**Kick-off: digital metal-gear steering servo**

We sell spares for 1/12 to 1/16 radio-controlled cars online, and owners want a stronger steering servo that drops into the standard place. Please design a digital metal-gear servo of the 22 g class, for 50,000 a year.

**Fit in the car**
- The body sits in a bay 31.4 x 16.9 mm, between two uprights that are screwed to its ears before they go into the chassis. The upright at the output end is open below for the lead.
- Ear holes: four of 4.3 mm for the usual rubber bushes, 38 x 8 mm apart.
- Output axis on the long centreline, 11.7 mm from the nearer row of holes.
- At most 47 mm over the ears, 24 mm below their mounting face and 38 mm in total height.
- Output: 21-tooth spline, 4.9 mm across. Horns sit 3 mm deep on it and take an M2.5 screw.
- Mass at most 25 g without the lead's wires.

**Performance at 6 V**
- 0.45 N m at stall, held for 2 s: a 45 N (4.6 kg) sideways pull on a horn, 10 mm from the axis. A third of that torque continuously.
- 60 degrees in 0.1 s, unloaded.
- At least 80 degrees each way from centre.
- Free play at the horn no more than 2 degrees.

**Electrical**
- 4.8 to 6 V from the receiver; standard pulses of 0.5 to 2.5 ms.
- Three-way receiver plug, 2.54 mm pitch, supply in the middle, on at least 190 mm of lead.

**Use and returns**
- Dry tracks only.
- Burnt-out servos come back most. A jammed linkage must not destroy this one, nor may stalling against its own end of travel.
- People lift cars by the wiring: a 10 N pull on the lead must not reach the electrical joints.
- It ships in a padded bag and must survive a 1 m drop in it.

# The design

**What the horn asks for**

The hardest case is the stalled horn: 0.45 N m of torque and 45 N of side pull together, at the top of the spline. The speed asks for 100 rpm at the output. I take a brushed motor in a 12 x 10 x 15 mm can, which gives 2.8 mN m at stall and runs at 32,000 rpm on 6 V. The torque then sets the ratio at about 250. With 65% efficiency assumed, 2.8 mN m x 249.3 x 0.65 gives 0.45 N m. There is no torque to spare, so efficiency is the first thing to measure.

At this ratio a winding for 25,000 rpm would turn the output at 602 degrees/s. 60 / 602 = 0.0997 s, which leaves 0.3 ms for drag and for getting up to speed. So I have the motor wound with about a fifth fewer turns of the same wire: speed and current rise by 28%, and the stall torque stays.

**Getting 249:1 into a 16.9 mm bay**

Three stages would need 6.3:1 each. With nine-tooth pinions that means 57-tooth wheels, and even at module 0.3 these are 17.1 mm across at the pitch line, wider than the bay. Four stages fit: 8:33, 9:36, 9:36 and 9:34. The first three are module 0.3. The last is module 0.4, because it carries the most.

The motor stands upright beside the output shaft. Lying down it would need a right-angled mesh, whose play depends on how deep the motor sits. Upright, all stages are plain spur gears.

There is no length for an axis per gear. The second wheel, 11.16 mm across and centred 8.05 mm from the middle of the case, already comes within 0.7 mm of the end wall. So the first and third gears share a centre pin, and the second gear has its own pin, almost in line with the motor's shaft. That pin cannot pass through the motor pinion, so a moulded hood covers the pinion and carries the pin, and the second wheel is hat-shaped to go over the hood. Wheels pass each other by 0.45 mm, and the gears float 0.2 mm.

**Teeth and pins**

At stall the last mesh carries 0.45 N m / 6.8 mm = 66 N, and the one before it 22 N. The last wheel's face is 3.3 mm, so 66 / (3.3 x 0.4) = 50 MPa; a form factor of about 4, notch included, makes 200 MPa at the tooth root. Moulded acetal would break there. Steel would last longest, but the output gear has about 0.68 cm³: 1.9 g in aluminium, 5.3 g in steel. That change alone takes the servo past 25 g.

I choose 7075-T6 for the wheels, anodised (not in the model yet), and 42CrMo4 for the three compound pinions, whose teeth meet far more often. The price is flank stress: 73 N of normal force on 3.3 mm of steel against aluminium gives 835 MPa at the pitch point, and I estimate about 1,015 MPa where one tooth first carries alone. That is past first yield under the surface, though below the 1,160 MPa up to which 7075 shakes down. The aluminium wheels are therefore the wearing parts, and the case has no room for larger ones. Their flank life has to be worked out before release.

Wheels and pinions are turned and hobbed. Each steel pinion's teeth run on, turned down, into a broached hole in its wheel, so torque passes by form and a 0.015 mm grip only has to centre the wheel. The motor pinion is brass, pressed on the 1 mm shaft.

The centre pin is a 1.5 mm needle roller held at both ends. The last mesh bends it with 73 N near the middle of a 7.6 mm span: 139 N mm / 0.33 mm³ = 420 MPa, easy for hardened steel, which yields above 1,500 MPa. A much thicker pin would eat into the third pinion, which has 0.68 mm between bore and tooth root.

**The output shaft and knowing where it is**

Wheel, journals and spline are one piece, so no joint lies between the last wheel's teeth and the spline. Plain bores in the plastic would wear, and that wear would show directly as play at the horn. I use two 5 x 9 x 2.5 mm ball bearings, 10.5 mm apart. The upper one sees at worst 45 x 16.95 / 10.5 + 73 x 5.4 / 10.5 = 110 N, against a static rating of 169 N.

A 9 mm potentiometer sits under the shaft, on its axis. Reading the output itself keeps gear play out of the measurement. An acetal key joins the two: its tongue is pressed into the shaft, and its sleeve grips the sensor's flat by 0.05 mm. The key yields a little, so shaft run-out loads the sensor less. Flat and tongue lie off the axis, so it goes together one way only.

The controller commands 90 degrees each way. A spring pin in the output wheel meets ribs of the top case at 95 degrees, 15 degrees before the sensor's track ends. At stall the pin presses with 0.45 N m / 5 mm = 90 N, so each rib has a buttress.

**Case, board and lead**

At this volume the case is moulded, in PA6-GF30. My estimate for it is 7.7 g; milled from aluminium to the same shape it would be twice that, and over the mass limit. It comes in three pieces. The middle case holds the motor, the sensor, the lower bearing and both pins, so one moulding sets the gear centres at their lower end. The top case has the ears and the upper bearing, so the larger bearing load goes to the car through one piece. The cover closes the electronics. Four 1.6 x 23 mm screws run from the cover through the middle and reach 4.7 mm into the top case. Two pegs align the top case before the pins enter it.

The board lies flat under the motor, with the motor's tabs soldered straight into it. Three posts hold it 0.4 mm off the motor's end cap, and a foam pad presses it up against them. It carries the controller, a MOSFET bridge and a thermistor beside the can. At stall the motor takes 6 V x 1.8 A = 10.8 W. That is 2.4 W more than with the slower winding, so it heats up sooner in a jam. After 2 s the controller cuts the current to a third, which leaves 0.6² x 3.3 ohm = 1.2 W in the winding, and it switches off when hot. All of this rests on firmware still to be written.

The lead leaves through a soft TPE relief, squeezed in the lower seam and tight on the three wires. The motor is the heaviest piece, so I glue it into its cradle to keep a drop from loading the soldered tabs.

**Putting it together**

Bearing and pins are pressed into the middle case from above. Sensor, motor, board and pad go in from below. Then the case is turned over: first gear, second gear, output gear with the sensor centred, third gear, grease, top case. Cover and screws close it. For service, four screws open both ends; the gears lift out, but the motor is glued and soldered in.

**Against the brief**

- Bay: met. The body is 31 x 16.5 mm, 0.2 mm clear on each side.
- Ear holes, output axis and spline: met, with 4.3 mm holes 38 x 8 mm apart, 11.7 mm to the axis, 21 teeth 4.9 mm across and an M2.5 thread. The spline is 3.4 mm long, including a 0.25 mm chamfer.
- Envelope: met, at 42.5 mm over the ears (limit 47), 21.5 mm below them (24) and 34.4 mm high (38).
- Mass: met by estimate, about 22 g of 25 g; to be weighed.
- 0.45 N m for 2 s: likely missed. The sum takes a cold winding and 6 V at the motor, but the lead drops 0.1 V and 10.8 W heats the copper. The motor needs more stall torque. A third continuously: the winding's temperature has to be worked out. Both to be tested, with tooth wear.
- 60 degrees in 0.1 s: not shown; to be tested. The motor's free speed gives 770 degrees/s, before any drag in the gears, and 60 / 770 = 0.078 s. I take the rotor as 2 g and 7 mm across, or 1.2 x 10⁻⁸ kg m². Getting it up to 3,351 rad/s with 2.8 mN m at stall then costs about 0.015 s. Together that is 0.093 s, which leaves 7 ms for drag. If measured drag takes more, the winding must be faster.
- Travel: the stops leave 95 degrees each way; the commanded 90 is to be tested with the firmware.
- Free play: tooth backlash gives 0.6 degrees; play in pins and bearings brings it to about 1.1. Moulding scatter adds to that, so to be tested.
- Supply and pulses: designed for; to be tested with the firmware.
- Plug and lead: met, with 209 mm of free lead against 190.
- Jam, stall against the stops, lead pull and drop: to be tested, once the winding's heat after 2 s, the rotor's impact on the stop ribs and the relief's grip at 10 N are worked out.

Three limits stay open until the buyer answers. Nothing seals the shaft or the seams against water or fine dust; dusty tracks would need seals at both. Stops and teeth are sized for the motor's stall, not for a hand forcing a long horn; a car without a servo saver would need stronger ones. And without power, only friction holds the steering.

design.py (build123d, millimetres) builds the pieces and their assembly, and ends with product, the parts list, where each made piece names the folder of its shop programs. Its other words: bodies: what moves as one, the first standing still; joins: how the copies of a body hold; joints: a tree, each at 0 in the pose drawn; stops: copies that meet at the end of a range; couples: gears, screws, belts and cables; cables: drawn only; order: each copy with the way it comes from, and how far; show: about six seconds of the product at work; yearly: how many are made in a year; spec: the ratings, loads, sizes and flows of such a product; drives: what moves each axis; tools: tool points with their payload. Part 1 of 2:

FILE: design.py
"""Digital metal-gear servo of the 22 g class, with a 21-tooth output spline."""

import math
from collections import namedtuple

from build123d import *

# Heights named *_Z are measured from the bottom face; x runs from the lead end to the motor end.

# ---------------------------------------------------------------- case
CASE_L, CASE_W, CASE_H = 31, 16.5, 29.6
CORNER_R, DRAFT = 0.7, 0.6
LOW_SEAM_Z, TOP_SEAM_Z, SHOULDER_Z, PLINTH_Z = 7.5, 19.5, 28.4, 28.9
SEAM_BREAK, RIM_R, EDGE_R, FOOT_R, BLEND_R = 0.1, 0.2, 0.25, 0.4, 0.6
PLINTH_INSET, DECK_INSET, DECK_END_X = 0.45, 0.7, 12.8
RINGS = ((10.7, 0.25), (9.2, 0.3))  # diameter and height of the two rings round the shaft
RING_Z = CASE_H + sum(height for _, height in RINGS)
SHAFT_HOLE_D = 5.2
LABEL_X, RECESS_L, RECESS_W, RECESS_DEPTH = 7.15, 7.1, 12, 0.2
LABEL_L, LABEL_W, LABEL_T, LABEL_R = 6.6, 11.5, 0.1, 0.6
EAR_SPAN, EAR_W, EAR_Z, EAR_T, EAR_ROOT_R = 42.5, 15, 21.5, 2.2, 0.7
EAR_HOLE_D, EAR_PITCH_X, EAR_PITCH_Y, EAR_SLOT = 4.3, 38, 8, 1.6  # for the rubber mounting bushes of RC servos
GUSSET_L, GUSSET_H, GUSSET_T = 2, 1.5, 1
SCREW_X, SCREW_Y, NOTCH, NOTCH_H = 13.5, 6.25, 3.4, 1.2
WALL, BASE_T, RIB, CORE_R, ROOT_R = 1.2, 1, 0.9, 0.5, 0.3  # the radii round the inside corners
COLUMN_R, CLEAR_D, PILOT_D, PILOT_DEPTH = 1.75, 1.8, 1.4, 7.9
LAP, LAP_H, LIP_H, LIP_PLAY = 0.6, 0.7, 0.6, 0.1  # lips at the seams
DOWELS = [(-1.7, 6.7), (4.7, -6.7)]  # two pegs of the gear deck locate the top case, and enter it before the pins do
DOWEL_D, DOWEL_H, DOWEL_BOSS_D = 1.2, 2.4, 3  # their sockets are hexagons, whose flats crush where a peg is full
FIT, LEAD_IN = 0.05, 0.3
PRESS, PUSH = 0.02, 0.02  # interference of moulded seats, play of push fits
SCREW_D, SCREW_L, HEAD_D, HEAD_H = 1.6, 23, 2.5, 0.9

# ---------------------------------------------------------------- gear train, 249.3 : 1
# At stall the last mesh carries 66 N and the third 22 N. Their flanks see 835 MPa at the pitch point and 1015 at the worst, under the
# 1160 up to which 7075 shakes down; the roots of their wheels 200 MPa, notch included. At the working load it is 480, 585 and 67 MPa.
Teeth = namedtuple("Teeth", "count module angle shift backlash")
FINE, COARSE = 0.3, 0.4  # modules; the first three stages take the finest hob
FAST_SHIFT, SLOW_SHIFT, PINION_LASH, WHEEL_LASH = 0.4, 0.35, 0.015, 0.035
TOPPING = 0.25  # modules off the diameter of each pinion, which leaves its teeth a land
MOTOR_PINION, FIRST_WHEEL = Teeth(8, FINE, 20, FAST_SHIFT, PINION_LASH), Teeth(33, FINE, 20, 0.1, WHEEL_LASH)
FIRST_PINION, SECOND_WHEEL = Teeth(9, FINE, 20, FAST_SHIFT, PINION_LASH), Teeth(36, FINE, 20, -FAST_SHIFT, WHEEL_LASH)
SECOND_PINION, THIRD_WHEEL = Teeth(9, FINE, 25, SLOW_SHIFT, PINION_LASH), Teeth(36, FINE, 25, -SLOW_SHIFT, WHEEL_LASH)
THIRD_PINION, OUTPUT_WHEEL = Teeth(9, COARSE, 25, SLOW_SHIFT, PINION_LASH), Teeth(34, COARSE, 25, -SLOW_SHIFT, WHEEL_LASH)


def centres(pinion, wheel):
    return pinion.module * ((pinion.count + wheel.count) / 2 + pinion.shift + wheel.shift)


OUTPUT_X = -7.3
CENTRE_X = OUTPUT_X + centres(THIRD_PINION, OUTPUT_WHEEL)
SECOND_X = CENTRE_X + centres(SECOND_PINION, THIRD_WHEEL)
MOTOR_X = CENTRE_X + centres(MOTOR_PINION, FIRST_WHEEL)
# The thrust faces of both cases are held to 0.05 from the seam, so each gear floats 0.1 to 0.3; wheels pass each other by more
END_PLAY, PASSING, TIP_GAP = 0.2, 0.45, 0.15
FIRST_FACE, SECOND_FACE, THIRD_FACE, OUTPUT_FACE = 0.6, 0.7, 1.45, 3.3
FIRST_Z = 19
SECOND_Z = FIRST_Z + FIRST_FACE + PASSING
OUTPUT_Z = SECOND_Z + SECOND_FACE + PASSING
THIRD_Z = OUTPUT_Z + OUTPUT_FACE + PASSING
STACK_Z = THIRD_Z + THIRD_FACE  # top of the second and third gears
HAT_D, HAT_BORE, HAT_CROWN = 7.9, 6.3, 1.05
HAT_H = THIRD_Z - PASSING - SECOND_Z
# The pins are needle rollers, never longer than their size; the holes of the top case go on past them
CENTRE_PIN_D, CENTRE_PIN_L, SECOND_PIN_D, SECOND_PIN_L, PIN_TOP_Z, PIN_ROOM = 1.5, 11.8, 1.2, 6.8, 28.3, 0.3
PIN_BOSS_D, PIN_GRIP, PIN_PLAY, TOOTH_BREAK = 3.3, 0.015, 0.03, 0.1
# A pinion's teeth run on as stubs into a broached hole in its wheel, and carry the torque by their form. The grip on their tips
# only centres the wheel: it closes the steel pinion's bore by 0.005, and leaves 0.025 of play on the pin
COLLAR_GRIP = 0.015
Pinion = namedtuple("Pinion", "teeth face collar_d collar_l bore lead wheel_bore")  # lead: length of the cone that finds the mesh
PINION_1 = Pinion(FIRST_PINION, OUTPUT_Z - FIRST_Z - FIRST_FACE, 2.8, FIRST_FACE, CENTRE_PIN_D + PIN_PLAY, PASSING, 2.25)
PINION_2 = Pinion(SECOND_PINION, THIRD_FACE + PASSING, 2.8, HAT_CROWN, SECOND_PIN_D + PIN_PLAY, LEAD_IN, 2.25)
PINION_3 = Pinion(THIRD_PINION, OUTPUT_FACE + PASSING, 3.8, THIRD_FACE, CENTRE_PIN_D + PIN_PLAY, LEAD_IN, 2.95)
MOTOR_PINION_Z, MOTOR_PINION_L, MOTOR_PINION_GRIP = 18.75, 1.6, 0.015
HOOD_D, HOOD_ROOF_Z = 5.8, 20.65  # the hood over the motor pinion carries the second pin
HOOD_Z = SECOND_Z + HAT_H - HAT_CROWN
WELL_Z = FIRST_Z - END_PLAY  # floor of the well in which the first wheel lies
LIP_GAP = 11  # over this width the lip is lower, where the second wheel passes the end wall and both screw columns

# ---------------------------------------------------------------- output shaft
SPLINE_TEETH, SPLINE_ROOT_D, SPLINE_LAND = 21, 4.3, 0.1  # 21-tooth servo spline, 4.9 across
SPLINE_D, SPLINE_TOP_Z, SPLINE_Z, SPLINE_RUN_OUT, SPLINE_BREAK = 4.9, 34.4, 31, 0.7, 0.25
HORN_THREAD, HORN_PITCH, HORN_DEPTH, HORN_DRILL_DEPTH = 2.5, 0.45, 4, 5.4  # M2.5 horn screw
# Two MR95 bearings, 10.5 apart, are pressed into the cases; the journals slide in them. With the horn's pull at stall
# in line with the mesh force, the upper carries 110 N and the lower 63 N, of a static rating of 169 N
BEARING_BORE, BEARING_D, BEARING_W, RING_WALL, SEAT_WALL, RELIEF = 5, 9, 2.5, 0.55, 0.8, 0.1
UPPER_Z, LOWER_Z = 26.7, 16.2
JOURNAL_D, SHOULDER_D, RIM_BREAK = BEARING_BORE - 0.015, 5.7, 0.2  # the shoulders meet the inner rings only
SHAFT_END_Z = LOWER_Z + END_PLAY
STOP_D, STOP_BORE, STOP_L, STOP_R, STOP_Z, TRAVEL = 1.5, 0.75, 4, 5, 22.2, 95
STOP_RIB, STOP_SEAT, BUTTRESS_L, BUTTRESS_W = 1.2, 0.25, 2.4, 1.4  # each stop rib has a seat for the pin and a buttress behind it
STOP_RIB_R = BEARING_D / 2 + RELIEF  # the upper bearing passes between the ribs
CEILING_Z, VAULT_Z, VAULT_R = 27.4, 28.4, 6.4  # inside of the top case

# ---------------------------------------------------------------- sensor key
# An acetal sleeve that hangs free in the output shaft on a tongue. Its wall springs on the flat of the sensor's shaft, without play,
# and slides along it at 10 N; the tongue bends aside for run-out. Flat and tongue lie off the axis, so it all fits one way only
POT_SHAFT_D, POT_FLAT = 2, 0.5  # the flat lies this far from the axis
KEY_Z, KEY_D, KEY_L, KEY_DEPTH, KEY_GRIP, KEY_FLOAT, KEY_END_ROOM = 15.7, 3.7, 3.4, 2.6, 0.05, 0.1, 0.5
KEY_ROOM = 0.7  # round the sleeve in the floor of the sensor's seat, where the mark of its gate turns with it
TONGUE_T, TONGUE_W, TONGUE_X, TONGUE_GRIP = 1.25, 2.8, 0.3, 0.06
SOCKET_D, SOCKET_DEPTH, SLOT_DEPTH = KEY_D + 2 * KEY_FLOAT, 3.4, 1.5
SLOT_W, SLOT_L = TONGUE_T - TONGUE_GRIP, TONGUE_W + FIT

# ---------------------------------------------------------------- motor, sensor and board
FLOOR_Z = 18  # underside of the gear deck
MOTOR_D, MOTOR_FLATS, MOTOR_L, MOTOR_NOSE_D, MOTOR_NOSE_H, MOTOR_SHAFT_D = 12, 10, 15, 4, 0.6, 1  # N20 can
MOTOR_PINION_BORE = MOTOR_SHAFT_D - MOTOR_PINION_GRIP
NOSE_BORE = MOTOR_NOSE_D + 2 * FIT
CRADLE_END, MOTOR_RIB_AT = 2, 1.8
TAB_Y, TAB_W, TAB_T, TAB_L = 4.5, 1, 0.3, 1.5
POT_Z, POT_D, POT_H, POT_KEY_W, POT_KEY_R = LOWER_Z - RIB, 9, 4, 4.6, 5.7
POT_PIN_R, POT_PIN_PITCH, POT_PIN_L = 5, 1.6, 1.5
POT_SCREW_R, POT_SCREW_ANGLE, POT_SCREW_L, POT_HEAD_D = 6.1, 48, 4, 4.5
POT_PLAY, POT_PROUD = 0.025, 0.15  # it stands proud of its seat, so that the screw heads bear on it first
BOARD_L, BOARD_W, BOARD_T, BOARD_NOTCH = 27.6, 13.4, 0.8, 3
STAND_OFF = 0.4  # three posts keep the board this far from the motor's end cap
BOARD_TOP_Z = FLOOR_Z - MOTOR_L - STAND_OFF
BOARD_NOSE_HOLE, TAB_HOLE, LEAD_HOLE, SENSOR_HOLE = 4.2, 1.3, 0.8, 0.6
LEAD_PADS = [(-8.4, y) for y in (-2.2, 0, 2.2)]  # signal, supply, ground
SENSOR_PADS = [(x, -5.4) for x in (-5.4, -3.7, -2)]  # 3.3 V, wiper, ground
TAB_PADS = [(MOTOR_X, -TAB_Y), (MOTOR_X, TAB_Y)]
POST_W, POST_Y = 1.3, 5.3
PAD_L, PAD_W, PAD_T, PAD_R = 20, 7, 1.2, 1

# ---------------------------------------------------------------- lead
LEAD_Z, WIRE_D = 6.4, 1.2
NOSE_L, NOSE_W, NOSE_H, FLANGE_T, FLANGE_W, FLANGE_H = 2.1, 5.3, 2.7, 1.1, 6.6, 3.8
NECK_W, NECK_H, INNER_FLANGE_T = 5.2, 2.6, 0.9
LEAD_NOTCH_Z = 2 * LEAD_Z - LOW_SEAM_Z  # notch and rim squeeze the neck by 15%
GRIP_W, GRIP_H = 3.5, 1  # the slot in the relief is tight on the three wires
PLUG_L, PLUG_W, PLUG_T, PLUG_PITCH, PLUG_KEY, CRIMP_DEPTH = 14, 7.9, 2.7, 2.54, 0.7, 2  # JR receiver plug
SENSOR_WIRE_D, SLACK_R = 0.6, 2

LOW = (Align.CENTER, Align.CENTER, Align.MIN)
HIGH = (Align.CENTER, Align.CENTER, Align.MAX)


def polar(radius, degrees):
    return radius * math.cos(math.radians(degrees)), radius * math.sin(math.radians(degrees))


def tip_d(teeth):
    return teeth.module * (teeth.count + 2 + 2 * teeth.shift - (TOPPING if teeth.count < 12 else 0))


def root_d(teeth):
    return teeth.module * (teeth.count - 2.5 + 2 * teeth.shift)


def gear_outline(teeth):
    """Involute teeth, the first on +x."""
    angle, pitch_r = math.radians(teeth.angle), teeth.module * teeth.count / 2
    base_r, root_r, tip_r = pitch_r * math.cos(angle), root_d(teeth) / 2, tip_d(teeth) / 2
    thickness = teeth.module * (math.pi / 2 + 2 * teeth.shift * math.tan(angle)) - teeth.backlash

    def half_tooth(r):
        pressure = math.acos(min(base_r / r, 1))
        return math.degrees(thickness / (2 * pitch_r) + math.tan(angle) - angle - math.tan(pressure) + pressure)

    start_r, pitch = max(base_r, root_r), 360 / teeth.count
    flank = (start_r, (start_r + tip_r) / 2, tip_r)
    with BuildLine() as tooth:
        for side in (-1, 1):
            ThreePointArc(*(polar(r, side * half_tooth(r)) for r in flank))
            if start_r > root_r:
                Line(*(polar(r, side * half_tooth(r)) for r in (root_r, start_r)))
        CenterArc((0, 0), tip_r, -half_tooth(tip_r), 2 * half_tooth(tip_r))
        CenterArc((0, 0), root_r, half_tooth(root_r), pitch - 2 * half_tooth(root_r))
    with BuildSketch() as outline:
        add(Face(Wire([place * edge for place in PolarLocations(0, teeth.count) for edge in tooth.edges()])))
    return outline.sketch


def stub_hole(pinion):
    """The hole in a wheel that takes the stubs of its pinion."""
    with BuildSketch() as outline:
        add(gear_outline(pinion.teeth))
        Circle((pinion.collar_d - COLLAR_GRIP) / 2, mode=Mode.INTERSECT)
        Circle(pinion.wheel_bore / 2)
    return outline.sketch


def spline_corners():
    """The V-shaped teeth of the spline, each with a narrow land."""
    pitch, land = 360 / SPLINE_TEETH, math.degrees(SPLINE_LAND / SPLINE_D)
    return [polar(d / 2, k * pitch + turn) for k in range(SPLINE_TEETH)
            for d, turn in ((SPLINE_D, -land), (SPLINE_D, land), (SPLINE_ROOT_D, pitch / 2))]


def half_section(*corners):
    """The section of a round piece, as (diameter, height) corners, ready to revolve about z."""
    with BuildSketch(Plane.XZ) as section:
        with BuildLine():
            Polyline(*((d / 2, z) for d, z in corners), close=True)
        make_face()
    return section.sketch


def tip_chamfer(face_d, face_z, rim_d, rim_z):
    """The ring that is taken off the ends of teeth, from a diameter on their end face to a height on their tips."""
    outside = 2 * rim_d - face_d
    with BuildPart() as ring:
        revolve(half_section((face_d, face_z), (outside, face_z), (outside, 2 * rim_z - face_z)), Axis.Z)
    return ring.part


def case_outline(z, inset=0):
    with BuildSketch(Plane.XY.offset(z)) as outline:
        RectangleRounded(CASE_L - 2 * inset, CASE_W - 2 * inset, max(CORNER_R - inset, LEAD_IN))
    return outline.sketch


def corner_squares(z, reach):
    """Four squares that cover the corners of the case, each rounded at reach about its screw."""
    size = 2 * (NOTCH + reach)
    with BuildSketch(Plane.XY.offset(z)) as squares:
        with GridLocations(2 * (SCREW_X + NOTCH), 2 * (SCREW_Y + NOTCH), 2, 2):
            RectangleRounded(size, size, reach)
    return squares.sketch


def room_outline(z, inset=0, column=COLUMN_R):
    """The inside of the case, between the walls and the four screw columns."""
    with BuildSketch(Plane.XY.offset(z)) as outline:
        Rectangle(CASE_L - 2 * (WALL + inset), CASE_W - 2 * (WALL + inset))
        add(corner_squares(0, column + inset), mode=Mode.SUBTRACT)
        along, across = (outline.vertices().group_by(axis) for axis in (Axis.X, Axis.Y))
        fillet(along[0] + along[-1] + across[0] + across[-1], CORE_R)
    return outline.sketch


def drafted_block(outline, height):
    """It narrows upward by the draft, and its top edge is rounded."""
    with BuildPart() as block:
        extrude(outline, height)
        draft(block.faces().filter_by(Plane.XY, reverse=True), Plane.XY.offset(outline.center().Z), DRAFT)
        fillet(block.edges().group_by(Axis.Z)[-1], ROOT_R)
    return block.part


def deck_outline(z, radius, end_x, corner):
    """Round about the output shaft, square at the motor end."""
    with BuildSketch(Plane.XY.offset(z)) as outline:
        with Locations((OUTPUT_X, 0)):
            Circle(radius)
            Rectangle(end_x - OUTPUT_X, 2 * radius, align=(Align.MIN, Align.CENTER))
        if corner:
            fillet(outline.vertices().group_by(Axis.X)[-1], corner)
    return outline.sketch


def can_outline(z, grow=0, x=0):
    with BuildSketch(Plane.XY.offset(z)) as outline:
        with Locations((x, 0)):
            Circle(MOTOR_D / 2 + grow)
            Rectangle(MOTOR_FLATS + 2 * grow, 2 * MOTOR_D, mode=Mode.INTERSECT)
    return outline.sketch


def bore_with_lead_in(d, depth, lead_in=LEAD_IN):
    """A hole from z = 0 upward, with a chamfer at its mouth."""
    with BuildPart() as hole:
        revolve(half_section((0, 0), (d + 2 * lead_in, 0), (d, lead_in), (d, depth), (0, depth)), Axis.Z)
    return hole.part


def bearing_seat(depth):
    """From z = 0 upward; its floor is relieved over the inner ring."""
    with BuildPart() as seat:
        add(bore_with_lead_in(BEARING_D - PRESS, depth))
        Cylinder(BEARING_D / 2 - RING_WALL, depth + RELIEF, align=LOW)
    return seat.part


def ear_hole():
    """A mounting hole from z = 0 downward, with a rounded rim."""
    r = EAR_HOLE_D / 2
    with BuildPart() as hole:
        with BuildSketch(Plane.XZ):
            with BuildLine():
                Polyline((r + RIM_R, 0), (0, 0), (0, -EAR_T), (r, -EAR_T), (r, -RIM_R))
                RadiusArc((r, -RIM_R), (r + RIM_R, 0), RIM_R)
            make_face()
        revolve(axis=Axis.Z)
    return hole.part


def make_top_case():
    """Origin: the middle of the rim."""
    shoulder, plinth, deck, ring, ear, ceiling, vault, bearing, stack, pin_top, ribs = (z - TOP_SEAM_Z for z in (
        SHOULDER_Z, PLINTH_Z, CASE_H, RING_Z, EAR_Z, CEILING_Z, VAULT_Z, UPPER_Z, STACK_Z + END_PLAY, PIN_TOP_Z + PIN_ROOM,
        THIRD_Z))
    with BuildPart() as ears:
        with BuildSketch(Plane.XY.offset(ear)):
            RectangleRounded(EAR_SPAN, EAR_W, FOOT_R)
        extrude(amount=EAR_T, taper=2 * DRAFT)
        fillet(ears.edges().group_by(Axis.Z)[-1], EDGE_R)
        with Locations((0, 0, ear + EAR_T)):
            with GridLocations(EAR_PITCH_X, EAR_PITCH_Y, 2, 2):
                add(ear_hole(), mode=Mode.SUBTRACT)
            with GridLocations(EAR_SPAN, EAR_PITCH_Y, 2, 2):  # each hole is open toward the tip of its ear
                Box(EAR_HOLE_D, EAR_SLOT, EAR_T, align=HIGH, mode=Mode.SUBTRACT)
        wall_x, top = CASE_L / 2 - SEAM_BREAK, ear + EAR_T
        for length, height, width in ((EAR_ROOT_R, EAR_ROOT_R, EAR_W - 2 * FOOT_R), (GUSSET_L, GUSSET_H, GUSSET_T)):
            with BuildSketch(Plane.XZ):  # the blend along each ear's root, then the gusset between its holes
                with BuildLine():
                    Polyline((wall_x, top + height), (wall_x, top), (wall_x + length, top))
                    SagittaArc((wall_x + length, top), (wall_x, top + height), EAR_ROOT_R / 4)
                make_face()
                mirror(about=Plane.YZ)
            extrude(amount=width / 2, both=True)
    with BuildPart() as case:
        extrude(case_outline(0), shoulder, taper=DRAFT)
        fillet(case.edges().group_by(Axis.Z)[-1], EDGE_R)
        extrude(deck_outline(shoulder, CASE_W / 2 - PLINTH_INSET, CASE_L / 2 - PLINTH_INSET, FOOT_R), plinth - shoulder)
        fillet(case.edges().group_by(Axis.Z)[-1], EDGE_R / 2)
        extrude(deck_outline(plinth, CASE_W / 2 - DECK_INSET, DECK_END_X, 0), deck - plinth, taper=45)
        fillet(case.edges().group_by(Axis.Z)[-1], BLEND_R)
        level = deck
        for diameter, height in RINGS:
            with Locations((OUTPUT_X, 0, level)):
                Cylinder(diameter / 2, height, align=LOW)
            fillet(case.edges().group_by(Axis.Z)[-1], SEAM_BREAK)
            level += height
        with BuildSketch(Plane.XY.offset(deck)):  # label recess
            with Locations((LABEL_X, 0)):
                RectangleRounded(RECESS_L, RECESS_W, LEAD_IN)
        extrude(amount=-RECESS_DEPTH, mode=Mode.SUBTRACT)
        add(ears.part)

        # Gear room, with a vault under the deck
        add(drafted_block(room_outline(0), ceiling), mode=Mode.SUBTRACT)
        with BuildSketch():  # the walls are hollowed for the output wheel
            with Locations((OUTPUT_X, 0)):
                Circle(tip_d(OUTPUT_WHEEL) / 2 + TIP_GAP + FIT)
        extrude(amount=ribs, taper=DRAFT, mode=Mode.SUBTRACT)
        extrude(deck_outline(ceiling, VAULT_R, SCREW_X - COLUMN_R - LEAD_IN, 1), vault - ceiling, taper=5, mode=Mode.SUBTRACT)
        with BuildSketch(Plane.XY.offset(vault)):  # bosses for the dowels
            with Locations(*DOWELS):
                Circle(DOWEL_BOSS_D / 2)
            Rectangle(CASE_L, CASE_W - WALL, mode=Mode.INTERSECT)
        extrude(amount=vault, dir=(0, 0, -1), taper=DRAFT)
        with Locations((OUTPUT_X, 0, bearing)):
            Cylinder(BEARING_D / 2 + SEAT_WALL, vault - bearing, align=LOW)
        with BuildSketch(Plane.XY.offset(stack)):  # pin bosses, tied to the bearing boss by a rib
            with Locations((CENTRE_X, 0), (SECOND_X, 0)):
                Circle(PIN_BOSS_D / 2)
        extrude(amount=vault - stack)
        with Locations((OUTPUT_X, 0, ceiling)):
            Box(SECOND_X - OUTPUT_X, RIB, vault - ceiling, align=(Align.MIN, Align.CENTER, Align.MIN))
        with Locations((OUTPUT_X, 0, bearing)):  # seat of the upper bearing; its shoulder bears on the outer ring only
            add(bearing_seat(BEARING_W), mode=Mode.SUBTRACT)
            Cylinder(SHAFT_HOLE_D / 2, ring - bearing, align=LOW, mode=Mode.SUBTRACT)
        with BuildSketch(Plane.XY.offset(ribs)):  # the two ribs that the stop pin meets
            with Locations(Location((OUTPUT_X, 0), 180 - TRAVEL)):
                with Locations((STOP_RIB_R, STOP_SEAT - STOP_D / 2)):
                    Rectangle(CASE_W / 2 - STOP_RIB_R - WALL / 2, STOP_RIB, align=(Align.MIN, Align.MAX))
                    Rectangle(BUTTRESS_W, BUTTRESS_L, align=(Align.MIN, Align.MAX))
                with Locations((STOP_R, FIT)):
                    Circle(STOP_D / 2 + FIT, mode=Mode.SUBTRACT)
            mirror(about=Plane.XZ)
        extrude(amount=vault - ribs)
        for x, d in ((CENTRE_X, CENTRE_PIN_D), (SECOND_X, SECOND_PIN_D)):
            with Locations((x, 0, stack)):
                add(bore_with_lead_in(d + PUSH, pin_top - stack), mode=Mode.SUBTRACT)
        with BuildSketch():
            with Locations(*DOWELS):
                RegularPolygon(DOWEL_D / 2, 6, major_radius=False)
        extrude(amount=ceiling, mode=Mode.SUBTRACT)
        with Locations(*DOWELS):
            Cone(DOWEL_D / 2 + LEAD_IN, 0, DOWEL_D / 2 + LEAD_IN, align=LOW, mode=Mode.SUBTRACT)
        with GridLocations(2 * SCREW_X, 2 * SCREW_Y, 2, 2):
            add(bore_with_lead_in(PILOT_D, PILOT_DEPTH), mode=Mode.SUBTRACT)
    return case.part


def screw_way():
    """A screw's hole through the middle case, drafted from both ends."""
    height = TOP_SEAM_Z - LOW_SEAM_Z
    mouth = CLEAR_D + height * math.tan(math.radians(DRAFT))
    with BuildPart() as hole:
        revolve(half_section((0, 0), (mouth, 0), (CLEAR_D, height / 2), (mouth, height), (0, height)), Axis.Z)
    return hole.part


def make_middle_case():
    """Origin: the middle of the lower rim."""
    deck, floor, well, first, second, bearing, sensor, roof, hood, pin_top, board = (z - LOW_SEAM_Z for z in (
        TOP_SEAM_Z, FLOOR_Z, WELL_Z, FIRST_Z, SECOND_Z, LOWER_Z, POT_Z, HOOD_ROOF_Z, HOOD_Z, PIN_TOP_Z, BOARD_TOP_Z))
    seat = POT_H - POT_PROUD
    mouth = sensor - seat
    pot_screws = [polar(POT_SCREW_R, side * POT_SCREW_ANGLE) for side in (-1, 1)]
    with BuildPart() as case:
        extrude(case_outline(0), deck, taper=DRAFT)
        chamfer(case.edges().group_by(Axis.Z)[0] + case.edges().group_by(Axis.Z)[-1], SEAM_BREAK)
        extrude(case_outline(0, LAP), LAP_H, mode=Mode.SUBTRACT)  # rebate for the lip of the bottom cover

        # Electronics bay; the motor stands in a cradle and between three ribs, and its flats take the reaction
        add(drafted_block(room_outline(LAP_H), floor - LAP_H), mode=Mode.SUBTRACT)
        opening = (floor - LAP_H) * math.tan(math.radians(DRAFT))
        root, reach = RIB + opening, CASE_W - 1.5 * WALL
        with BuildSketch(Plane.XY.offset(floor)):
            add(can_outline(0, FIT + root, MOTOR_X))
            with Locations((MOTOR_X - CRADLE_END, 0)):
                Rectangle(CASE_L, CASE_L, align=(Align.MIN, Align.CENTER), mode=Mode.SUBTRACT)
                Rectangle(root, reach, align=(Align.MAX, Align.CENTER))
            with Locations((MOTOR_X + MOTOR_RIB_AT, 0)):
                Rectangle(root, reach)
            with Locations((MOTOR_X, 0)):
                Rectangle((CASE_L - CASE_W + reach) / 2 - MOTOR_X, POST_W, align=(Align.MIN, Align.CENTER))
            add(can_outline(0, FIT, MOTOR_X), mode=Mode.SUBTRACT)
        extrude(amount=floor - LAP_H, dir=(0, 0, -1), taper=DRAFT)

        # A tube for the lower bearing and the keyed seat of the potentiometer, with two screw bosses; three posts for the board
        with BuildSketch(Plane.XY.offset(floor)):
            with Locations((OUTPUT_X, 0)):
                Circle(POT_D / 2 + POT_PLAY + RIB + RELIEF)
                with Locations(*pot_screws):
                    Circle(SCREW_D)
        extrude(amount=floor - mouth, dir=(0, 0, -1), taper=DRAFT)
        for start, end, inset, outer_y in ((floor, LAP_H, 0, CASE_W / 2 - WALL / 2), (LAP_H, board, opening, CASE_W / 2 - WALL - RELIEF)):
            with BuildSketch(Plane.XY.offset(start)):  # a rib on the wall, then free inside the cover
                with Locations((OUTPUT_X, 0)):
                    with GridLocations(0, outer_y + POST_Y + inset, 1, 2):
                        Rectangle(POST_W - 2 * inset, outer_y - POST_Y - inset)
            extrude(amount=start - end, dir=(0, 0, -1), taper=DRAFT)
        post_x = MOTOR_X + MOTOR_FLATS / 2 + FIT + opening
        with BuildSketch(Plane.XY.offset(LAP_H)):  # the third post goes on from the motor's end rib
            with Locations((post_x, 0)):
                Rectangle(CASE_L / 2 - WALL - RELIEF - post_x, POST_W - 2 * opening, align=(Align.MIN, Align.CENTER))
        extrude(amount=LAP_H - board, dir=(0, 0, -1), taper=DRAFT)
        with Locations((OUTPUT_X, 0, mouth)):
            add(bore_with_lead_in(POT_D + 2 * POT_PLAY, seat), mode=Mode.SUBTRACT)
            Box(POT_KEY_R + 1, POT_KEY_W + 2 * FIT, seat, align=(Align.MIN, Align.CENTER, Align.MIN), mode=Mode.SUBTRACT)
            Cylinder(KEY_D / 2 + KEY_ROOM, floor - mouth, align=LOW, mode=Mode.SUBTRACT)
            with Locations(*pot_screws):
                add(bore_with_lead_in(PILOT_D, floor - mouth), mode=Mode.SUBTRACT)

        # Hood over the motor pinion; it carries the second pin
        with BuildSketch(Plane.XY.offset(deck)):
            with Locations((SECOND_X, 0)):
                Circle(HOOD_D / 2)
        extrude(amount=hood - deck, taper=DRAFT)
        with Locations((MOTOR_X, 0, floor)):
            add(bore_with_lead_in(NOSE_BORE, roof - floor, LEAD_IN / 2), mode=Mode.SUBTRACT)
        with Locations(Location((SECOND_X, 0, hood), (180, 0, 0))):
            add(bore_with_lead_in(SECOND_PIN_D - PIN_GRIP, hood - pin_top + SECOND_PIN_L), mode=Mode.SUBTRACT)

        # The well of the first wheel goes up through the hood, so that the wheel drops straight onto its pin
        with BuildSketch(Plane.XY.offset(well)):
            with Locations((CENTRE_X, 0)):
                Circle(tip_d(FIRST_WHEEL) / 2 + TIP_GAP)
            with Locations((OUTPUT_X, 0)):
                Circle(BEARING_D / 2 + LEAD_IN + RELIEF)
        extrude(amount=hood - well, taper=-DRAFT, mode=Mode.SUBTRACT)
        with Locations(Location((OUTPUT_X, 0, well), (180, 0, 0))):
            add(bearing_seat(well - bearing), mode=Mode.SUBTRACT)
        pin_foot = pin_top - CENTRE_PIN_L
        with Locations((CENTRE_X, 0, pin_foot - RIB)):
            Cylinder(PIN_BOSS_D / 2, first - pin_foot + RIB, align=LOW)
        extrude(can_outline(floor, FIT, MOTOR_X), pin_foot - RIB - floor, mode=Mode.SUBTRACT)
        with Locations(Location((CENTRE_X, 0, first), (180, 0, 0))):
            add(bore_with_lead_in(CENTRE_PIN_D - PIN_GRIP, first - pin_foot), mode=Mode.SUBTRACT)

        # The lip keeps the grease in; the dowels locate the top case
        with BuildPart():
            add(drafted_block(room_outline(deck, LIP_PLAY), LIP_H))
            extrude(room_outline(deck + LIP_H, LIP_PLAY + RIB), -LIP_H, mode=Mode.SUBTRACT)
            with Locations((SECOND_X, 0, second - LEAD_IN)):
                Box(CASE_W, LIP_GAP, LIP_H, align=LOW, mode=Mode.SUBTRACT)
            with Locations(*((x, y, deck) for x, y in DOWELS)):
                Box(DOWEL_BOSS_D + 2 * LIP_PLAY, DOWEL_BOSS_D, LIP_H, align=LOW, mode=Mode.SUBTRACT)
        with Locations(*((x, y, deck) for x, y in DOWELS)):
            Cylinder(DOWEL_D / 2, DOWEL_H, align=LOW)
            with Locations((0, 0, DOWEL_H)):
                Cone(DOWEL_D / 2, DOWEL_D / 2 - LEAD_IN, 2 * LEAD_IN, align=LOW)
        with GridLocations(2 * SCREW_X, 2 * SCREW_Y, 2, 2):
            add(screw_way(), mode=Mode.SUBTRACT)
    return case.part


def make_bottom_cover():
    """Origin: the middle of the bottom face."""
    top, notch_r = LOW_SEAM_Z + LAP_H, NOTCH - (CASE_L / 2 - SCREW_X)
    with BuildPart() as cover:
        extrude(case_outline(LOW_SEAM_Z), LOW_SEAM_Z, dir=(0, 0, -1), taper=DRAFT)
        extrude(corner_squares(0, notch_r), NOTCH_H, mode=Mode.SUBTRACT)  # recesses for the screw heads
        fillet(cover.edges().group_by(Axis.Z)[0], ROOT_R)
        fillet([edge for edge in cover.edges().filter_by_position(Axis.Z, NOTCH_H - FIT, NOTCH_H + FIT)
                if CASE_L / 2 - abs(edge.center().X) < CORNER_R or CASE_W / 2 - abs(edge.center().Y) < CORNER_R], RIM_R)
        extrude(case_outline(LOW_SEAM_Z, LAP + LIP_PLAY), LAP_H)  # lip
        step = NOTCH_H + RIB  # the floor rises over each recess
        extrude(room_outline(top), top - step, dir=(0, 0, -1), taper=DRAFT, mode=Mode.SUBTRACT)
        extrude(room_outline(step, (top - step) * math.tan(math.radians(DRAFT)), notch_r + RIB), BASE_T - step, mode=Mode.SUBTRACT)
        fillet(cover.faces().filter_by(Plane.XY).sort_by(SortBy.AREA)[-2].edges(), ROOT_R)
        with Locations((-CASE_L / 2, 0, LEAD_NOTCH_Z)):  # notch for the strain relief
            Box(3 * WALL, NECK_W, top, align=LOW, mode=Mode.SUBTRACT)
        with GridLocations(2 * SCREW_X, 2 * SCREW_Y, 2, 2):
            Cylinder(CLEAR_D / 2, top, align=LOW, mode=Mode.SUBTRACT)
    return cover.part


def make_strain_relief():
    """Origin: on the lead's axis, in the end face of the case."""
    with BuildPart() as relief:
        with BuildSketch(Plane.YZ):
            RectangleRounded(FLANGE_W, FLANGE_H, 0.8)
        extrude(amount=-FLANGE_T)
        fillet(relief.edges().group_by(Axis.X)[0], 0.5)
        with BuildSketch(Plane.YZ.offset(-FLANGE_T)):
            RectangleRounded(NOSE_W, NOSE_H, 0.5)
        extrude(amount=NOSE_L, dir=(-1, 0, 0), taper=3)
        fillet(relief.edges().group_by(Axis.X)[0], EDGE_R)
        with BuildSketch(Plane.YZ):  # neck in the notch, and the flange behind the wall
            RectangleRounded(NECK_W, NECK_H, LEAD_IN)
        extrude(amount=WALL + RELIEF)
        with BuildSketch(Plane.YZ.offset(WALL + RELIEF)):
            RectangleRounded(FLANGE_W, FLANGE_H, 0.8)
        extrude(amount=INNER_FLANGE_T)
        with BuildSketch(Plane.YZ):
            SlotOverall(GRIP_W, GRIP_H)
        extrude(amount=FLANGE_T + NOSE_L, both=True, mode=Mode.SUBTRACT)
    return relief.part


def make_label():
    with BuildPart() as label:
        with BuildSketch():
            RectangleRounded(LABEL_L, LABEL_W, LABEL_R)
        extrude(amount=LABEL_T)
    return label.part


def make_pad():
    """Foam under the board; the cover squeezes it from 1.2 to 0.8."""
    with BuildPart() as pad:
        with BuildSketch():
            RectangleRounded(PAD_L, PAD_W, PAD_R)
        extrude(amount=PAD_T)
    return pad.part


def make_output_gear():
    """Wheel, both journals and spline in one piece. Origin: the underside of the wheel."""
    end, foot, shoulder, spline, top = (z - OUTPUT_Z for z in (SHAFT_END_Z, LOWER_Z + BEARING_W, UPPER_Z - END_PLAY, SPLINE_Z, SPLINE_TOP_Z))
    run_out, journal_end, rim = spline - SPLINE_RUN_OUT, shoulder + BEARING_W + 2 * LEAD_IN, tip_d(OUTPUT_WHEEL)
    with BuildPart() as teeth:
        with BuildSketch(Plane.XY.offset(run_out)):
            Polygon(*spline_corners(), align=None)
        extrude(amount=top - run_out)
        add(tip_chamfer(SPLINE_D - 2 * SPLINE_BREAK, top, SPLINE_D, top - SPLINE_BREAK), mode=Mode.SUBTRACT)
    with BuildPart() as gear:
        extrude(gear_outline(OUTPUT_WHEEL), OUTPUT_FACE)
        for face, inward in ((0, RIM_BREAK), (OUTPUT_FACE, -RIM_BREAK)):
            add(tip_chamfer(rim - 2 * RIM_BREAK, face, rim, face + inward), mode=Mode.SUBTRACT)
        revolve(half_section((0, end), (JOURNAL_D - LEAD_IN, end), (JOURNAL_D, end + LEAD_IN), (JOURNAL_D, foot), (SHOULDER_D, foot),
                             (SHOULDER_D, shoulder), (JOURNAL_D, shoulder), (JOURNAL_D, journal_end), (SPLINE_D, journal_end + LEAD_IN),
                             (SPLINE_D, run_out), (SPLINE_ROOT_D - FIT, spline), (0, spline)), Axis.Z)
        add(teeth.part)
        with Locations((0, 0, top)):
            CounterSinkHole(HORN_THREAD / 2, HORN_THREAD / 2 + RELIEF, HORN_DEPTH, 90)
            Hole((HORN_THREAD - HORN_PITCH) / 2, HORN_DRILL_DEPTH)
        # Socket for the sensor key, slot for its tongue and hole for the stop pin
        with Locations((0, 0, end)):
            Cylinder(SOCKET_D / 2, SOCKET_DEPTH, align=LOW, mode=Mode.SUBTRACT)
        with BuildSketch(Plane.XY.offset(end + SOCKET_DEPTH)):
            with Locations((TONGUE_X, 0)):
                SlotOverall(SLOT_L, SLOT_W, rotation=90)
        extrude(amount=SLOT_DEPTH, mode=Mode.SUBTRACT)
        with Locations((-STOP_R, 0)):
            Cylinder(STOP_D / 2, OUTPUT_FACE, align=LOW, mode=Mode.SUBTRACT)
    return gear.part


def make_sensor_key():
    """Origin: the mouth of the sleeve."""
    tongue_top = SHAFT_END_Z + SOCKET_DEPTH + SLOT_DEPTH - KEY_Z
    with BuildPart() as key:
        with BuildSketch(Plane.XY.offset(KEY_L)):
            with Locations((TONGUE_X, 0)):
                SlotOverall(TONGUE_W, TONGUE_T, rotation=90)
        extrude(amount=tongue_top - KEY_L)
        chamfer(key.edges().group_by(Axis.Z)[-1], LEAD_IN)
        with BuildSketch():
            Circle(KEY_D / 2)
        extrude(amount=KEY_L, taper=DRAFT)
        with BuildSketch():  # tight across the flat, free along it
            SlotOverall(POT_SHAFT_D + KEY_FLOAT, POT_SHAFT_D, rotation=90)
            with Locations((POT_FLAT - KEY_GRIP, 0)):
                Rectangle(KEY_D, KEY_D, align=(Align.MIN, Align.CENTER), mode=Mode.SUBTRACT)
        extrude(amount=KEY_DEPTH, mode=Mode.SUBTRACT)
        chamfer(key.faces().sort_by(Axis.Z)[0].inner_wires()[0].edges(), LEAD_IN)
    return key.part


def flat_wheel(teeth, face, pinion):
    with BuildPart() as wheel:
        extrude(gear_outline(teeth), face)
        with Locations((0, 0, face)):
            CounterSinkHole(pinion.wheel_bore / 2, pinion.wheel_bore / 2 + TOOTH_BREAK, face, 90)
        extrude(stub_hole(pinion), face, mode=Mode.SUBTRACT)
    return wheel.part


def make_first_wheel():
    return flat_wheel(FIRST_WHEEL, FIRST_FACE, PINION_1)


def make_third_wheel():
    return flat_wheel(THIRD_WHEEL, THIRD_FACE, PINION_3)


def make_second_wheel():
    """Hat-shaped, to cover the hood. Origin: the underside of the rim."""
    with BuildPart() as wheel:
        extrude(gear_outline(SECOND_WHEEL), SECOND_FACE)
        Cylinder(HAT_D / 2, HAT_H, align=LOW)
        chamfer(wheel.edges().group_by(Axis.Z)[-1], LEAD_IN)
        add(bore_with_lead_in(HAT_BORE, HAT_H - HAT_CROWN), mode=Mode.SUBTRACT)
        with Locations((0, 0, HAT_H)):
            CounterSinkHole(PINION_2.wheel_bore / 2, PINION_2.wheel_bore / 2 + TOOTH_BREAK, HAT_H, 90)
        extrude(stub_hole(PINION_2), HAT_H, mode=Mode.SUBTRACT)
    return wheel.part


def collared_pinion(pinion):
    """The teeth run on into a turned-down collar, whose stubs go into the wheel. Origin: the collar's end."""
    length, tip = pinion.collar_l + pinion.face, tip_d(pinion.teeth)
    with BuildPart() as part:
        extrude(gear_outline(pinion.teeth), length)
        revolve(half_section((pinion.collar_d - 2 * TOOTH_BREAK, 0), (tip + 1, 0), (tip + 1, pinion.collar_l),
                             (pinion.collar_d, pinion.collar_l), (pinion.collar_d, 2 * TOOTH_BREAK)), Axis.Z, mode=Mode.SUBTRACT)
        add(tip_chamfer(tip - 2 * pinion.lead, length, tip, length - pinion.lead), mode=Mode.SUBTRACT)
        with Locations(Location((0, 0, length)), Location((0, 0, 0), (180, 0, 0))):
            CounterSinkHole(pinion.bore / 2, pinion.bore / 2 + LEAD_IN / 2, length, 90)
    return part.part


def make_first_pinion():
    return collared_pinion(PINION_1)


def make_second_pinion():
    return collared_pinion(PINION_2)


def make_third_pinion():
    return collared_pinion(PINION_3)


def make_motor_pinion():
    tip = tip_d(MOTOR_PINION)
    with BuildPart() as pinion:
        extrude(gear_outline(MOTOR_PINION), MOTOR_PINION_L)
        add(tip_chamfer(tip - 2 * LEAD_IN, MOTOR_PINION_L, tip, MOTOR_PINION_L - LEAD_IN), mode=Mode.SUBTRACT)
        with Locations(Location((0, 0, 0), (180, 0, 0))):
            CounterSinkHole(MOTOR_PINION_BORE / 2, MOTOR_PINION_BORE / 2 + LEAD_IN / 2, MOTOR_PINION_L, 90)
    return pinion.part


def board_outline():
    with BuildSketch() as outline:
        Rectangle(BOARD_L, BOARD_W)
        with GridLocations(BOARD_L, BOARD_W, 2, 2):
            RectangleRounded(2 * BOARD_NOTCH, 2 * BOARD_NOTCH, 1.5, mode=Mode.SUBTRACT)
        with Locations((MOTOR_X, 0)):
            Circle(BOARD_NOSE_HOLE / 2, mode=Mode.SUBTRACT)
    return outline.sketch


def make_control_board():
    with BuildPart() as board:
        extrude(board_outline(), BOARD_T)
        for places, d in ((TAB_PADS, TAB_HOLE), (LEAD_PADS, LEAD_HOLE), (SENSOR_PADS, SENSOR_HOLE)):
            with Locations(*places):
                Cylinder(d / 2, BOARD_T, align=LOW, mode=Mode.SUBTRACT)
    return board.part


# ---------------------------------------------------------------- bought parts
def make_motor_can():
    """Origin: the front face."""
    with BuildPart() as can:
        extrude(can_outline(0), -MOTOR_L)
        fillet(can.edges().group_by(Axis.Z)[-1], 0.5)
        Cylinder(MOTOR_NOSE_D / 2, MOTOR_NOSE_H, align=LOW)
        with Locations((0, 0, -MOTOR_L)):
            Cylinder(MOTOR_NOSE_D / 2, MOTOR_NOSE_H, align=HIGH)
            with GridLocations(0, 2 * TAB_Y, 1, 2):
                Box(TAB_W, TAB_T, TAB_L, align=HIGH)
        with Locations((0, 0, MOTOR_NOSE_H)):
            Hole((MOTOR_SHAFT_D + FIT) / 2, MOTOR_L + MOTOR_NOSE_H)
    return can.part


def make_motor_shaft():
    with BuildPart() as shaft:
        with Locations((0, 0, MOTOR_PINION_Z + MOTOR_PINION_L - FLOOR_Z)):
            Cylinder(MOTOR_SHAFT_D / 2, MOTOR_PINION_Z + MOTOR_PINION_L - FLOOR_Z + MOTOR_L - FIT, align=HIGH)
        chamfer(shaft.edges().group_by(Axis.Z)[-1], TOOTH_BREAK)
    return shaft.part


def make_potentiometer_body():
    """Origin: the front face. The terminal block is its key."""
    with BuildPart() as body:
        with BuildSketch():
            Circle(POT_D / 2)
            Rectangle(POT_KEY_R, POT_KEY_W, align=(Align.MIN, Align.CENTER))
        extrude(amount=-POT_H)
        chamfer(body.edges().group_by(Axis.Z)[-1], LEAD_IN)
        with Locations((POT_PIN_R, 0, -POT_H)):
            with GridLocations(0, POT_PIN_PITCH, 1, 3):
                Box(TAB_T, 0.8, POT_PIN_L, align=HIGH)
        Hole((POT_SHAFT_D + FIT) / 2, POT_H - 1)
    return body.part


def make_potentiometer_shaft():
    """At mid-track its flat faces the terminals."""
    top = KEY_Z + KEY_DEPTH - KEY_END_ROOM - POT_Z
    with BuildPart() as shaft:
        with Locations((0, 0, top)):
            Cylinder(POT_SHAFT_D / 2, top + POT_H - 1 - FIT, align=HIGH)
        with Locations((POT_FLAT, 0)):
            Box(POT_SHAFT_D, POT_SHAFT_D, top, align=(Align.MIN, Align.CENTER, Align.MIN), mode=Mode.SUBTRACT)
        chamfer(shaft.edges().group_by(Axis.Z)[-1], 2 * TOOTH_BREAK)
    return shaft.part


def inner_ring():
    with BuildPart() as ring:
        Cylinder(BEARING_BORE / 2 + RING_WALL, BEARING_W, align=LOW)
        Cylinder(BEARING_BORE / 2, BEARING_W, align=LOW, mode=Mode.SUBTRACT)
    return ring.part


def outer_ring():
    """With the balls and their cage, which lie a little below the faces."""
    inside, land, w = BEARING_BORE + 2 * RING_WALL + FIT, BEARING_D - 2 * RING_WALL, BEARING_W
    with BuildPart() as ring:
        revolve(half_section((inside, RELIEF), (land, RELIEF), (land, 0), (BEARING_D, 0), (BEARING_D, w),
                             (land, w), (land, w - RELIEF), (inside, w - RELIEF)), Axis.Z)
    return ring.part


def make_upper_inner_ring():
    return inner_ring()


def make_upper_outer_ring():
    return outer_ring()


def make_lower_inner_ring():
    return inner_ring()


def make_lower_outer_ring():
    return outer_ring()


def pin(d, length, bore=0):
    with BuildPart() as part:
        Cylinder(d / 2, length, align=LOW)
        chamfer(part.edges().filter_by(GeomType.CIRCLE), d / 10)
        if bore:
            Cylinder(bore / 2, length, align=LOW, mode=Mode.SUBTRACT)
    return part.part


def make_centre_pin():
    return pin(CENTRE_PIN_D, CENTRE_PIN_L)


def make_second_pin():
    return pin(SECOND_PIN_D, SECOND_PIN_L)


def make_stop_pin():
    return pin(STOP_D, STOP_L, STOP_BORE)


def pan_screw(length, head_d):
    """Origin: under the head; the shank points to -z."""
    with BuildPart() as screw:
        Cylinder(head_d / 2, HEAD_H, align=LOW)
        fillet(screw.edges().group_by(Axis.Z)[-1], 0.6)
        with BuildSketch(Plane.XY.offset(HEAD_H)):  # cross recess PH0
            Rectangle(1.5, 0.4)
            Rectangle(0.4, 1.5)
        extrude(amount=-0.7, mode=Mode.SUBTRACT)
        Cylinder(SCREW_D / 2, length, align=HIGH)
        chamfer(screw.edges().group_by(Axis.Z)[0], LEAD_IN)
    return screw.part


def make_case_screw():
    return pan_screw(SCREW_L, HEAD_D)


def make_sensor_screw():
    return pan_screw(POT_SCREW_L, POT_HEAD_D)


def make_plug():
    """Three crimped sockets for 0.64 pins; two bevelled edges key it. Origin: where the middle wire enters."""
    with BuildPart() as plug:
        Box(PLUG_L, PLUG_T, PLUG_W, align=(Align.MIN, Align.CENTER, Align.CENTER))
        chamfer(plug.edges().filter_by(Axis.X).group_by(Axis.Y)[0], PLUG_KEY)
        for x, size, depth in ((0, WIRE_D + RELIEF, CRIMP_DEPTH), (PLUG_L, 1, -6)):  # wire entries, then pin entries
            with BuildSketch(Plane.YZ.offset(x)):
                with GridLocations(0, PLUG_PITCH, 1, 3):
                    Rectangle(size, size)
            extrude(amount=depth, mode=Mode.SUBTRACT)
        with BuildSketch(Plane.XZ.offset(-PLUG_T / 2)):  # latch windows
            with Locations((PLUG_L / 2, 0)):
                with GridLocations(0, PLUG_PITCH, 1, 3):
                    Rectangle(3, 1.5)
        extrude(amount=0.5, mode=Mode.SUBTRACT)
    return plug.part


# ---------------------------------------------------------------- wiring
# Each stretch: length, turn to the left, height at its end, twist at its end, wire pitch at its end.
LEAD_START_X = -CASE_L / 2 - FLANGE_T - NOSE_L
ON_EDGE_Z = 2
LEAD_RUN = [(4, 0, 6.9, 18, WIRE_D), (3.5, 0, 6.8, 30, WIRE_D), (10.2, -90, 5.6, 105, WIRE_D), (10.2, -90, 4.4, 185, WIRE_D),
            (11, 0, 4.5, 192, WIRE_D), (10, 0, 4.6, 195, WIRE_D), (17.5, 90, 5, 270, WIRE_D), (17.5, 90, ON_EDGE_Z, 270, WIRE_D),
            (37.5, 180, ON_EDGE_Z, 270, WIRE_D), (40, 180, ON_EDGE_Z, 270, WIRE_D), (31.9, 135, ON_EDGE_Z, 270, WIRE_D),
            (10.6, 45, 2.9, 270, 1.7), (5.5, 0, PLUG_W / 2, 270, PLUG_PITCH)]


def lead_stations():
    """Place, heading, twist and wire pitch along the middle of the lead, from the strain relief to the plug."""
    x, y, z, heading, twist, pitch = LEAD_START_X, 0, LEAD_Z, 180, 0, WIRE_D
    stations = [(x, y, z, heading, twist, pitch)]
    for length, turn, end_z, end_twist, end_pitch in LEAD_RUN:
        steps = max(1, round(abs(turn) / 45))
        dz, d_twist, d_pitch = (end_z - z) / steps, (end_twist - twist) / steps, (end_pitch - pitch) / steps
        half = math.radians(turn / steps / 2)
        chord = length / steps * (math.sin(half) / half if half else 1)
        for _ in range(steps):
            dx, dy = polar(chord, heading + turn / steps / 2)
            x, y, z, heading, twist, pitch = x + dx, y + dy, z + dz, heading + turn / steps, twist + d_twist, pitch + d_pitch
            stations.append((x, y, z, heading, twist, pitch))
    return stations


def lead_wire(side):
    """From its hole in the board to the plug; side is -1 for the wire nearest the front, 0 or 1."""
    stations = lead_stations()
    points = []
    for x, y, z, heading, twist, pitch in stations:
        across, down = polar(side * pitch, twist)
        dx, dy = polar(across, heading - 90)
        points.append(Vector(x + dx, y + dy, z - down))
    ways = [Vector(*polar(1, station[3]), 0) for station in stations]
    for k in range(1, len(points) - 1):
        before, after = points[k] - points[k - 1], points[k + 1] - points[k]
        ways[k] = (before.normalized() * after.length + after.normalized() * before.length).normalized()
    pad_x, pad_y = LEAD_PADS[side + 1]
    inside = [["case", [pad_x, pad_y, BOARD_TOP_Z], [-0.5, -0.1 * side, 1]],
              ["case", [-CASE_L / 2 + WALL + RELIEF + INNER_FLANGE_T, side * WIRE_D, LEAD_Z], [-1, 0, 0]]]
    in_plug = ["case", list(points[-1] + ways[-1] * CRIMP_DEPTH), list(ways[-1])]
    return inside + [["case", list(p), list(w)] for p, w in zip(points, ways)] + [in_plug]

def sensor_wire(k):
    """From a terminal of the potentiometer to its hole in the board, with slack for lifting the board off the motor tabs."""
    (x, y), terminal_x, terminal_y = SENSOR_PADS[k], OUTPUT_X + POT_PIN_R, (k - 1) * POT_PIN_PITCH
    terminal_z, turn_y = POT_Z - POT_H - POT_PIN_L, POT_PIN_PITCH + SLACK_R
    level = terminal_z - SLACK_R - (2 - k) * (SENSOR_WIRE_D + RELIEF)
    return [["case", [terminal_x, terminal_y, terminal_z], [0, 0, -1]],
            ["case", [terminal_x, terminal_y + SLACK_R, level], [0, 1, 0]],
            ["case", [terminal_x - SLACK_R, turn_y + SLACK_R, level], [-1, 0, 0]],
            ["case", [terminal_x - 2 * SLACK_R, turn_y, level], [0, -1, 0]],
            ["case", [terminal_x - 2 * SLACK_R, 0, level], [0, -1, 0]],
            ["case", [x, y, BOARD_TOP_Z], [0, 0, -1]]]


def at(x, z, turn=0, flip=False):
    """A place on the long axis of the case, turned about z and, if flipped, upside down."""
    return Location((x, 0, z), (0, 0, turn)) * Location((0, 0, 0), (180 * flip, 0, 0))


if __name__ == "__main__":
    case_screw, sensor_screw = make_case_screw(), make_sensor_screw()
    *plug_at, plug_heading, _, _ = lead_stations()[-1]
    assembly = Compound(children=[
        at(0, LOW_SEAM_Z) * make_middle_case(),  # Middle case-1
        at(0, TOP_SEAM_Z) * make_top_case(),  # Top case-1
        at(0, 0) * make_bottom_cover(),  # Bottom cover-1
        *[Location((x, y, NOTCH_H), (180, 0, 0)) * case_screw for x in (-SCREW_X, SCREW_X) for y in (-SCREW_Y, SCREW_Y)],  # Case screw
        at(LABEL_X, CASE_H - RECESS_DEPTH) * make_label(),  # Label-1
        at(-CASE_L / 2, LEAD_Z) * make_strain_relief(),  # Strain relief-1
        Location(tuple(plug_at), (0, 0, plug_heading)) * make_plug(),  # Plug-1
        at(OUTPUT_X, OUTPUT_Z) * make_output_gear(),  # Output gear-1
        at(OUTPUT_X - STOP_R, STOP_Z) * make_stop_pin(),  # Stop pin-1
        at(OUTPUT_X, KEY_Z) * make_sensor_key(),  # Sensor key-1
        at(OUTPUT_X, UPPER_Z) * make_upper_inner_ring(),  # Upper inner ring-1
        at(OUTPUT_X, UPPER_Z) * make_upper_outer_ring(),  # Upper outer ring-1
        at(OUTPUT_X, LOWER_Z) * make_lower_inner_ring(),  # Lower inner ring-1
        at(OUTPUT_X, LOWER_Z) * make_lower_outer_ring(),  # Lower outer ring-1
        at(CENTRE_X, PIN_TOP_Z - CENTRE_PIN_L) * make_centre_pin(),  # Centre pin-1
        at(SECOND_X, PIN_TOP_Z - SECOND_PIN_L) * make_second_pin(),  # Second pin-1
        at(CENTRE_X, FIRST_Z, 180) * make_first_wheel(),  # First wheel-1
        at(CENTRE_X, FIRST_Z, 180) * make_first_pinion(),  # First pinion-1
        at(SECOND_X, SECOND_Z) * make_second_wheel(),  # Second wheel-1
        at(SECOND_X, HOOD_Z) * make_second_pinion(),  # Second pinion-1
        at(CENTRE_X, STACK_Z, flip=True) * make_third_wheel(),  # Third wheel-1
        at(CENTRE_X, STACK_Z, flip=True) * make_third_pinion(),  # Third pinion-1
        at(MOTOR_X, FLOOR_Z) * make_motor_can(),  # Motor can-1
        at(MOTOR_X, FLOOR_Z) * make_motor_shaft(),  # Motor shaft-1
        at(MOTOR_X, MOTOR_PINION_Z) * make_motor_pinion(),  # Motor pinion-1
        at(OUTPUT_X, POT_Z) * make_potentiometer_body(),  # Potentiometer body-1
        at(OUTPUT_X, POT_Z) * make_potentiometer_shaft(),  # Potentiometer shaft-1
        *[at(OUTPUT_X, POT_Z - POT_H, side * POT_SCREW_ANGLE) * at(POT_SCREW_R, 0, flip=True) * sensor_screw for side in (-1, 1)],  # Sensor screw
        at(0, BOARD_TOP_Z - BOARD_T) * make_control_board(),  # Control board-1
        at(0, BOARD_TOP_Z - BOARD_T - PAD_T) * make_pad(),  # Pad-1
    ])

UP, DOWN = [0, 0, 1], [0, 0, -1]
CASE_PLASTIC = {"material": "PA6-GF30", "finish": "#34343f plastic"}
KEY_PLASTIC = {"material": "acetal (POM)", "finish": "white plastic"}
WHEEL_ALLOY = {"material": "aluminium 7075-T6", "finish": "aluminium"}
PINION_BRASS = {"material": "brass C360", "finish": "brass"}
PINION_STEEL = {"material": "alloy steel 42CrMo4", "finish": "steel"}  # as sold, 30 HRC, which is well above its wheels
MOTOR = "brushed DC motor N20, 12 x 10 x 15, shaft 1, 6 V, 32000 rpm, stall 2.8 mN m at 1.8 A"
POTENTIOMETER = "servo potentiometer 9 mm, 5k linear, 220 degrees, shaft 2 with one flat, 1.5 across"
BEARING = {"bought": "ball bearing MR95, 5 x 9 x 2.5", "material": "bearing steel", "finish": "steel"}
STALL_NM, MOTOR_RPM = 0.45, 32000
RATIO = math.prod(wheel.count / pinion.count for pinion, wheel in (
    (MOTOR_PINION, FIRST_WHEEL), (FIRST_PINION, SECOND_WHEEL), (SECOND_PINION, THIRD_WHEEL), (THIRD_PINION, OUTPUT_WHEEL)))


def hinge(name, x, z, **more):
    return {"name": name, "type": "hinge", "on": "case", "moves": name, "at": [x, 0, z], "axis": UP, **more}


def mesh(follows, drive, pinion, wheel, between):
    return {"follows": follows, "drive": drive, "ratio": -wheel.count / pinion.count, "between": between}


def forming_thread(length):
    return [{"male": True, "d": SCREW_D, "pitch": -0.5, "from": [0, 0, 0], "to": [0, 0, -length]}]


product = {
    "name": "Digital metal-gear servo, 22 g, 21-tooth spline",
    "yearly": 50000,
    "pieces": {
        "Top case": {"folder": "top_case", **CASE_PLASTIC},
        "Middle case": {"folder": "middle_case", **CASE_PLASTIC},
        "Bottom cover": {"folder": "bottom_cover", **CASE_PLASTIC},
        "Strain relief": {"folder": "strain_relief", "material": "TPE", "finish": "#2c2c36 plastic"},
        "Label": {"folder": "label", "material": "PET", "finish": "#a9b6ee plastic"},
        "Pad": {"folder": "pad", "material": "foam", "finish": "black foam"},
        "Output gear": {"folder": "output_gear", **WHEEL_ALLOY},
        "First wheel": {"folder": "first_wheel", **WHEEL_ALLOY},
        "Second wheel": {"folder": "second_wheel", **WHEEL_ALLOY},
        "Third wheel": {"folder": "third_wheel", **WHEEL_ALLOY},
        "First pinion": {"folder": "first_pinion", **PINION_STEEL},
        "Second pinion": {"folder": "second_pinion", **PINION_STEEL},
        "Third pinion": {"folder": "third_pinion", **PINION_STEEL},
        "Motor pinion": {"folder": "motor_pinion", **PINION_BRASS},
        "Sensor key": {"folder": "sensor_key", **KEY_PLASTIC},
        "Control board": {"folder": "control_board", "material": "FR4", "finish": "green"},
        "Motor can": {"bought": MOTOR, "material": "steel", "finish": "zinc steel", "grams": 6.5},
        "Motor shaft": {"bought": MOTOR, "material": "stainless steel", "finish": "steel", "grams": 0.1},
        "Potentiometer body": {"bought": POTENTIOMETER, "material": "plastic", "finish": "black plastic", "grams": 0.6},
        "Potentiometer shaft": {"bought": POTENTIOMETER, "material": "brass", "finish": "brass", "grams": 0.14},
        "Upper inner ring": {**BEARING, "grams": 0.17},
        "Upper outer ring": {**BEARING, "grams": 0.33},
        "Lower inner ring": {**BEARING, "grams": 0.17},
        "Lower outer ring": {**BEARING, "grams": 0.33},
        "Centre pin": {"bought": "needle roller 1.5 x 11.8, DIN 5402", "material": "hardened steel", "finish": "steel", "grams": 0.16},
        "Second pin": {"bought": "needle roller 1.2 x 6.8", "material": "hardened steel", "finish": "steel", "grams": 0.06},
        "Stop pin": {"bought": "coiled spring pin 1.5 x 4, heavy duty, ISO 8748", "material": "spring steel", "finish": "steel", "grams": 0.04},
        "Case screw": {"bought": "thread-forming screw for plastics 1.6 x 23, small pan head, cross recess", "material": "steel",
                       "finish": "blackened steel", "grams": 0.33, "threads": forming_thread(SCREW_L)},
        "Sensor screw": {"bought": "thread-forming screw for plastics 1.6 x 4, wide head 4.5, cross recess", "material": "steel",
                         "finish": "zinc steel", "grams": 0.15, "threads": forming_thread(POT_SCREW_L)},
        "Plug": {"bought": "JR servo plug, 3 crimp contacts at 2.54", "material": "plastic",
                 "finish": "black plastic", "grams": 0.5},
    },
    "bodies": {
        "case": ["Middle case-1"],
        "output": ["Output gear-1", "Stop pin-1", "Upper inner ring-1", "Lower inner ring-1", "Sensor key-1", "Potentiometer shaft-1"],
        "third gear": ["Third wheel-1", "Third pinion-1"],
        "second gear": ["Second wheel-1", "Second pinion-1"],
        "first gear": ["First wheel-1", "First pinion-1"],
        "rotor": ["Motor shaft-1", "Motor pinion-1"],
    },
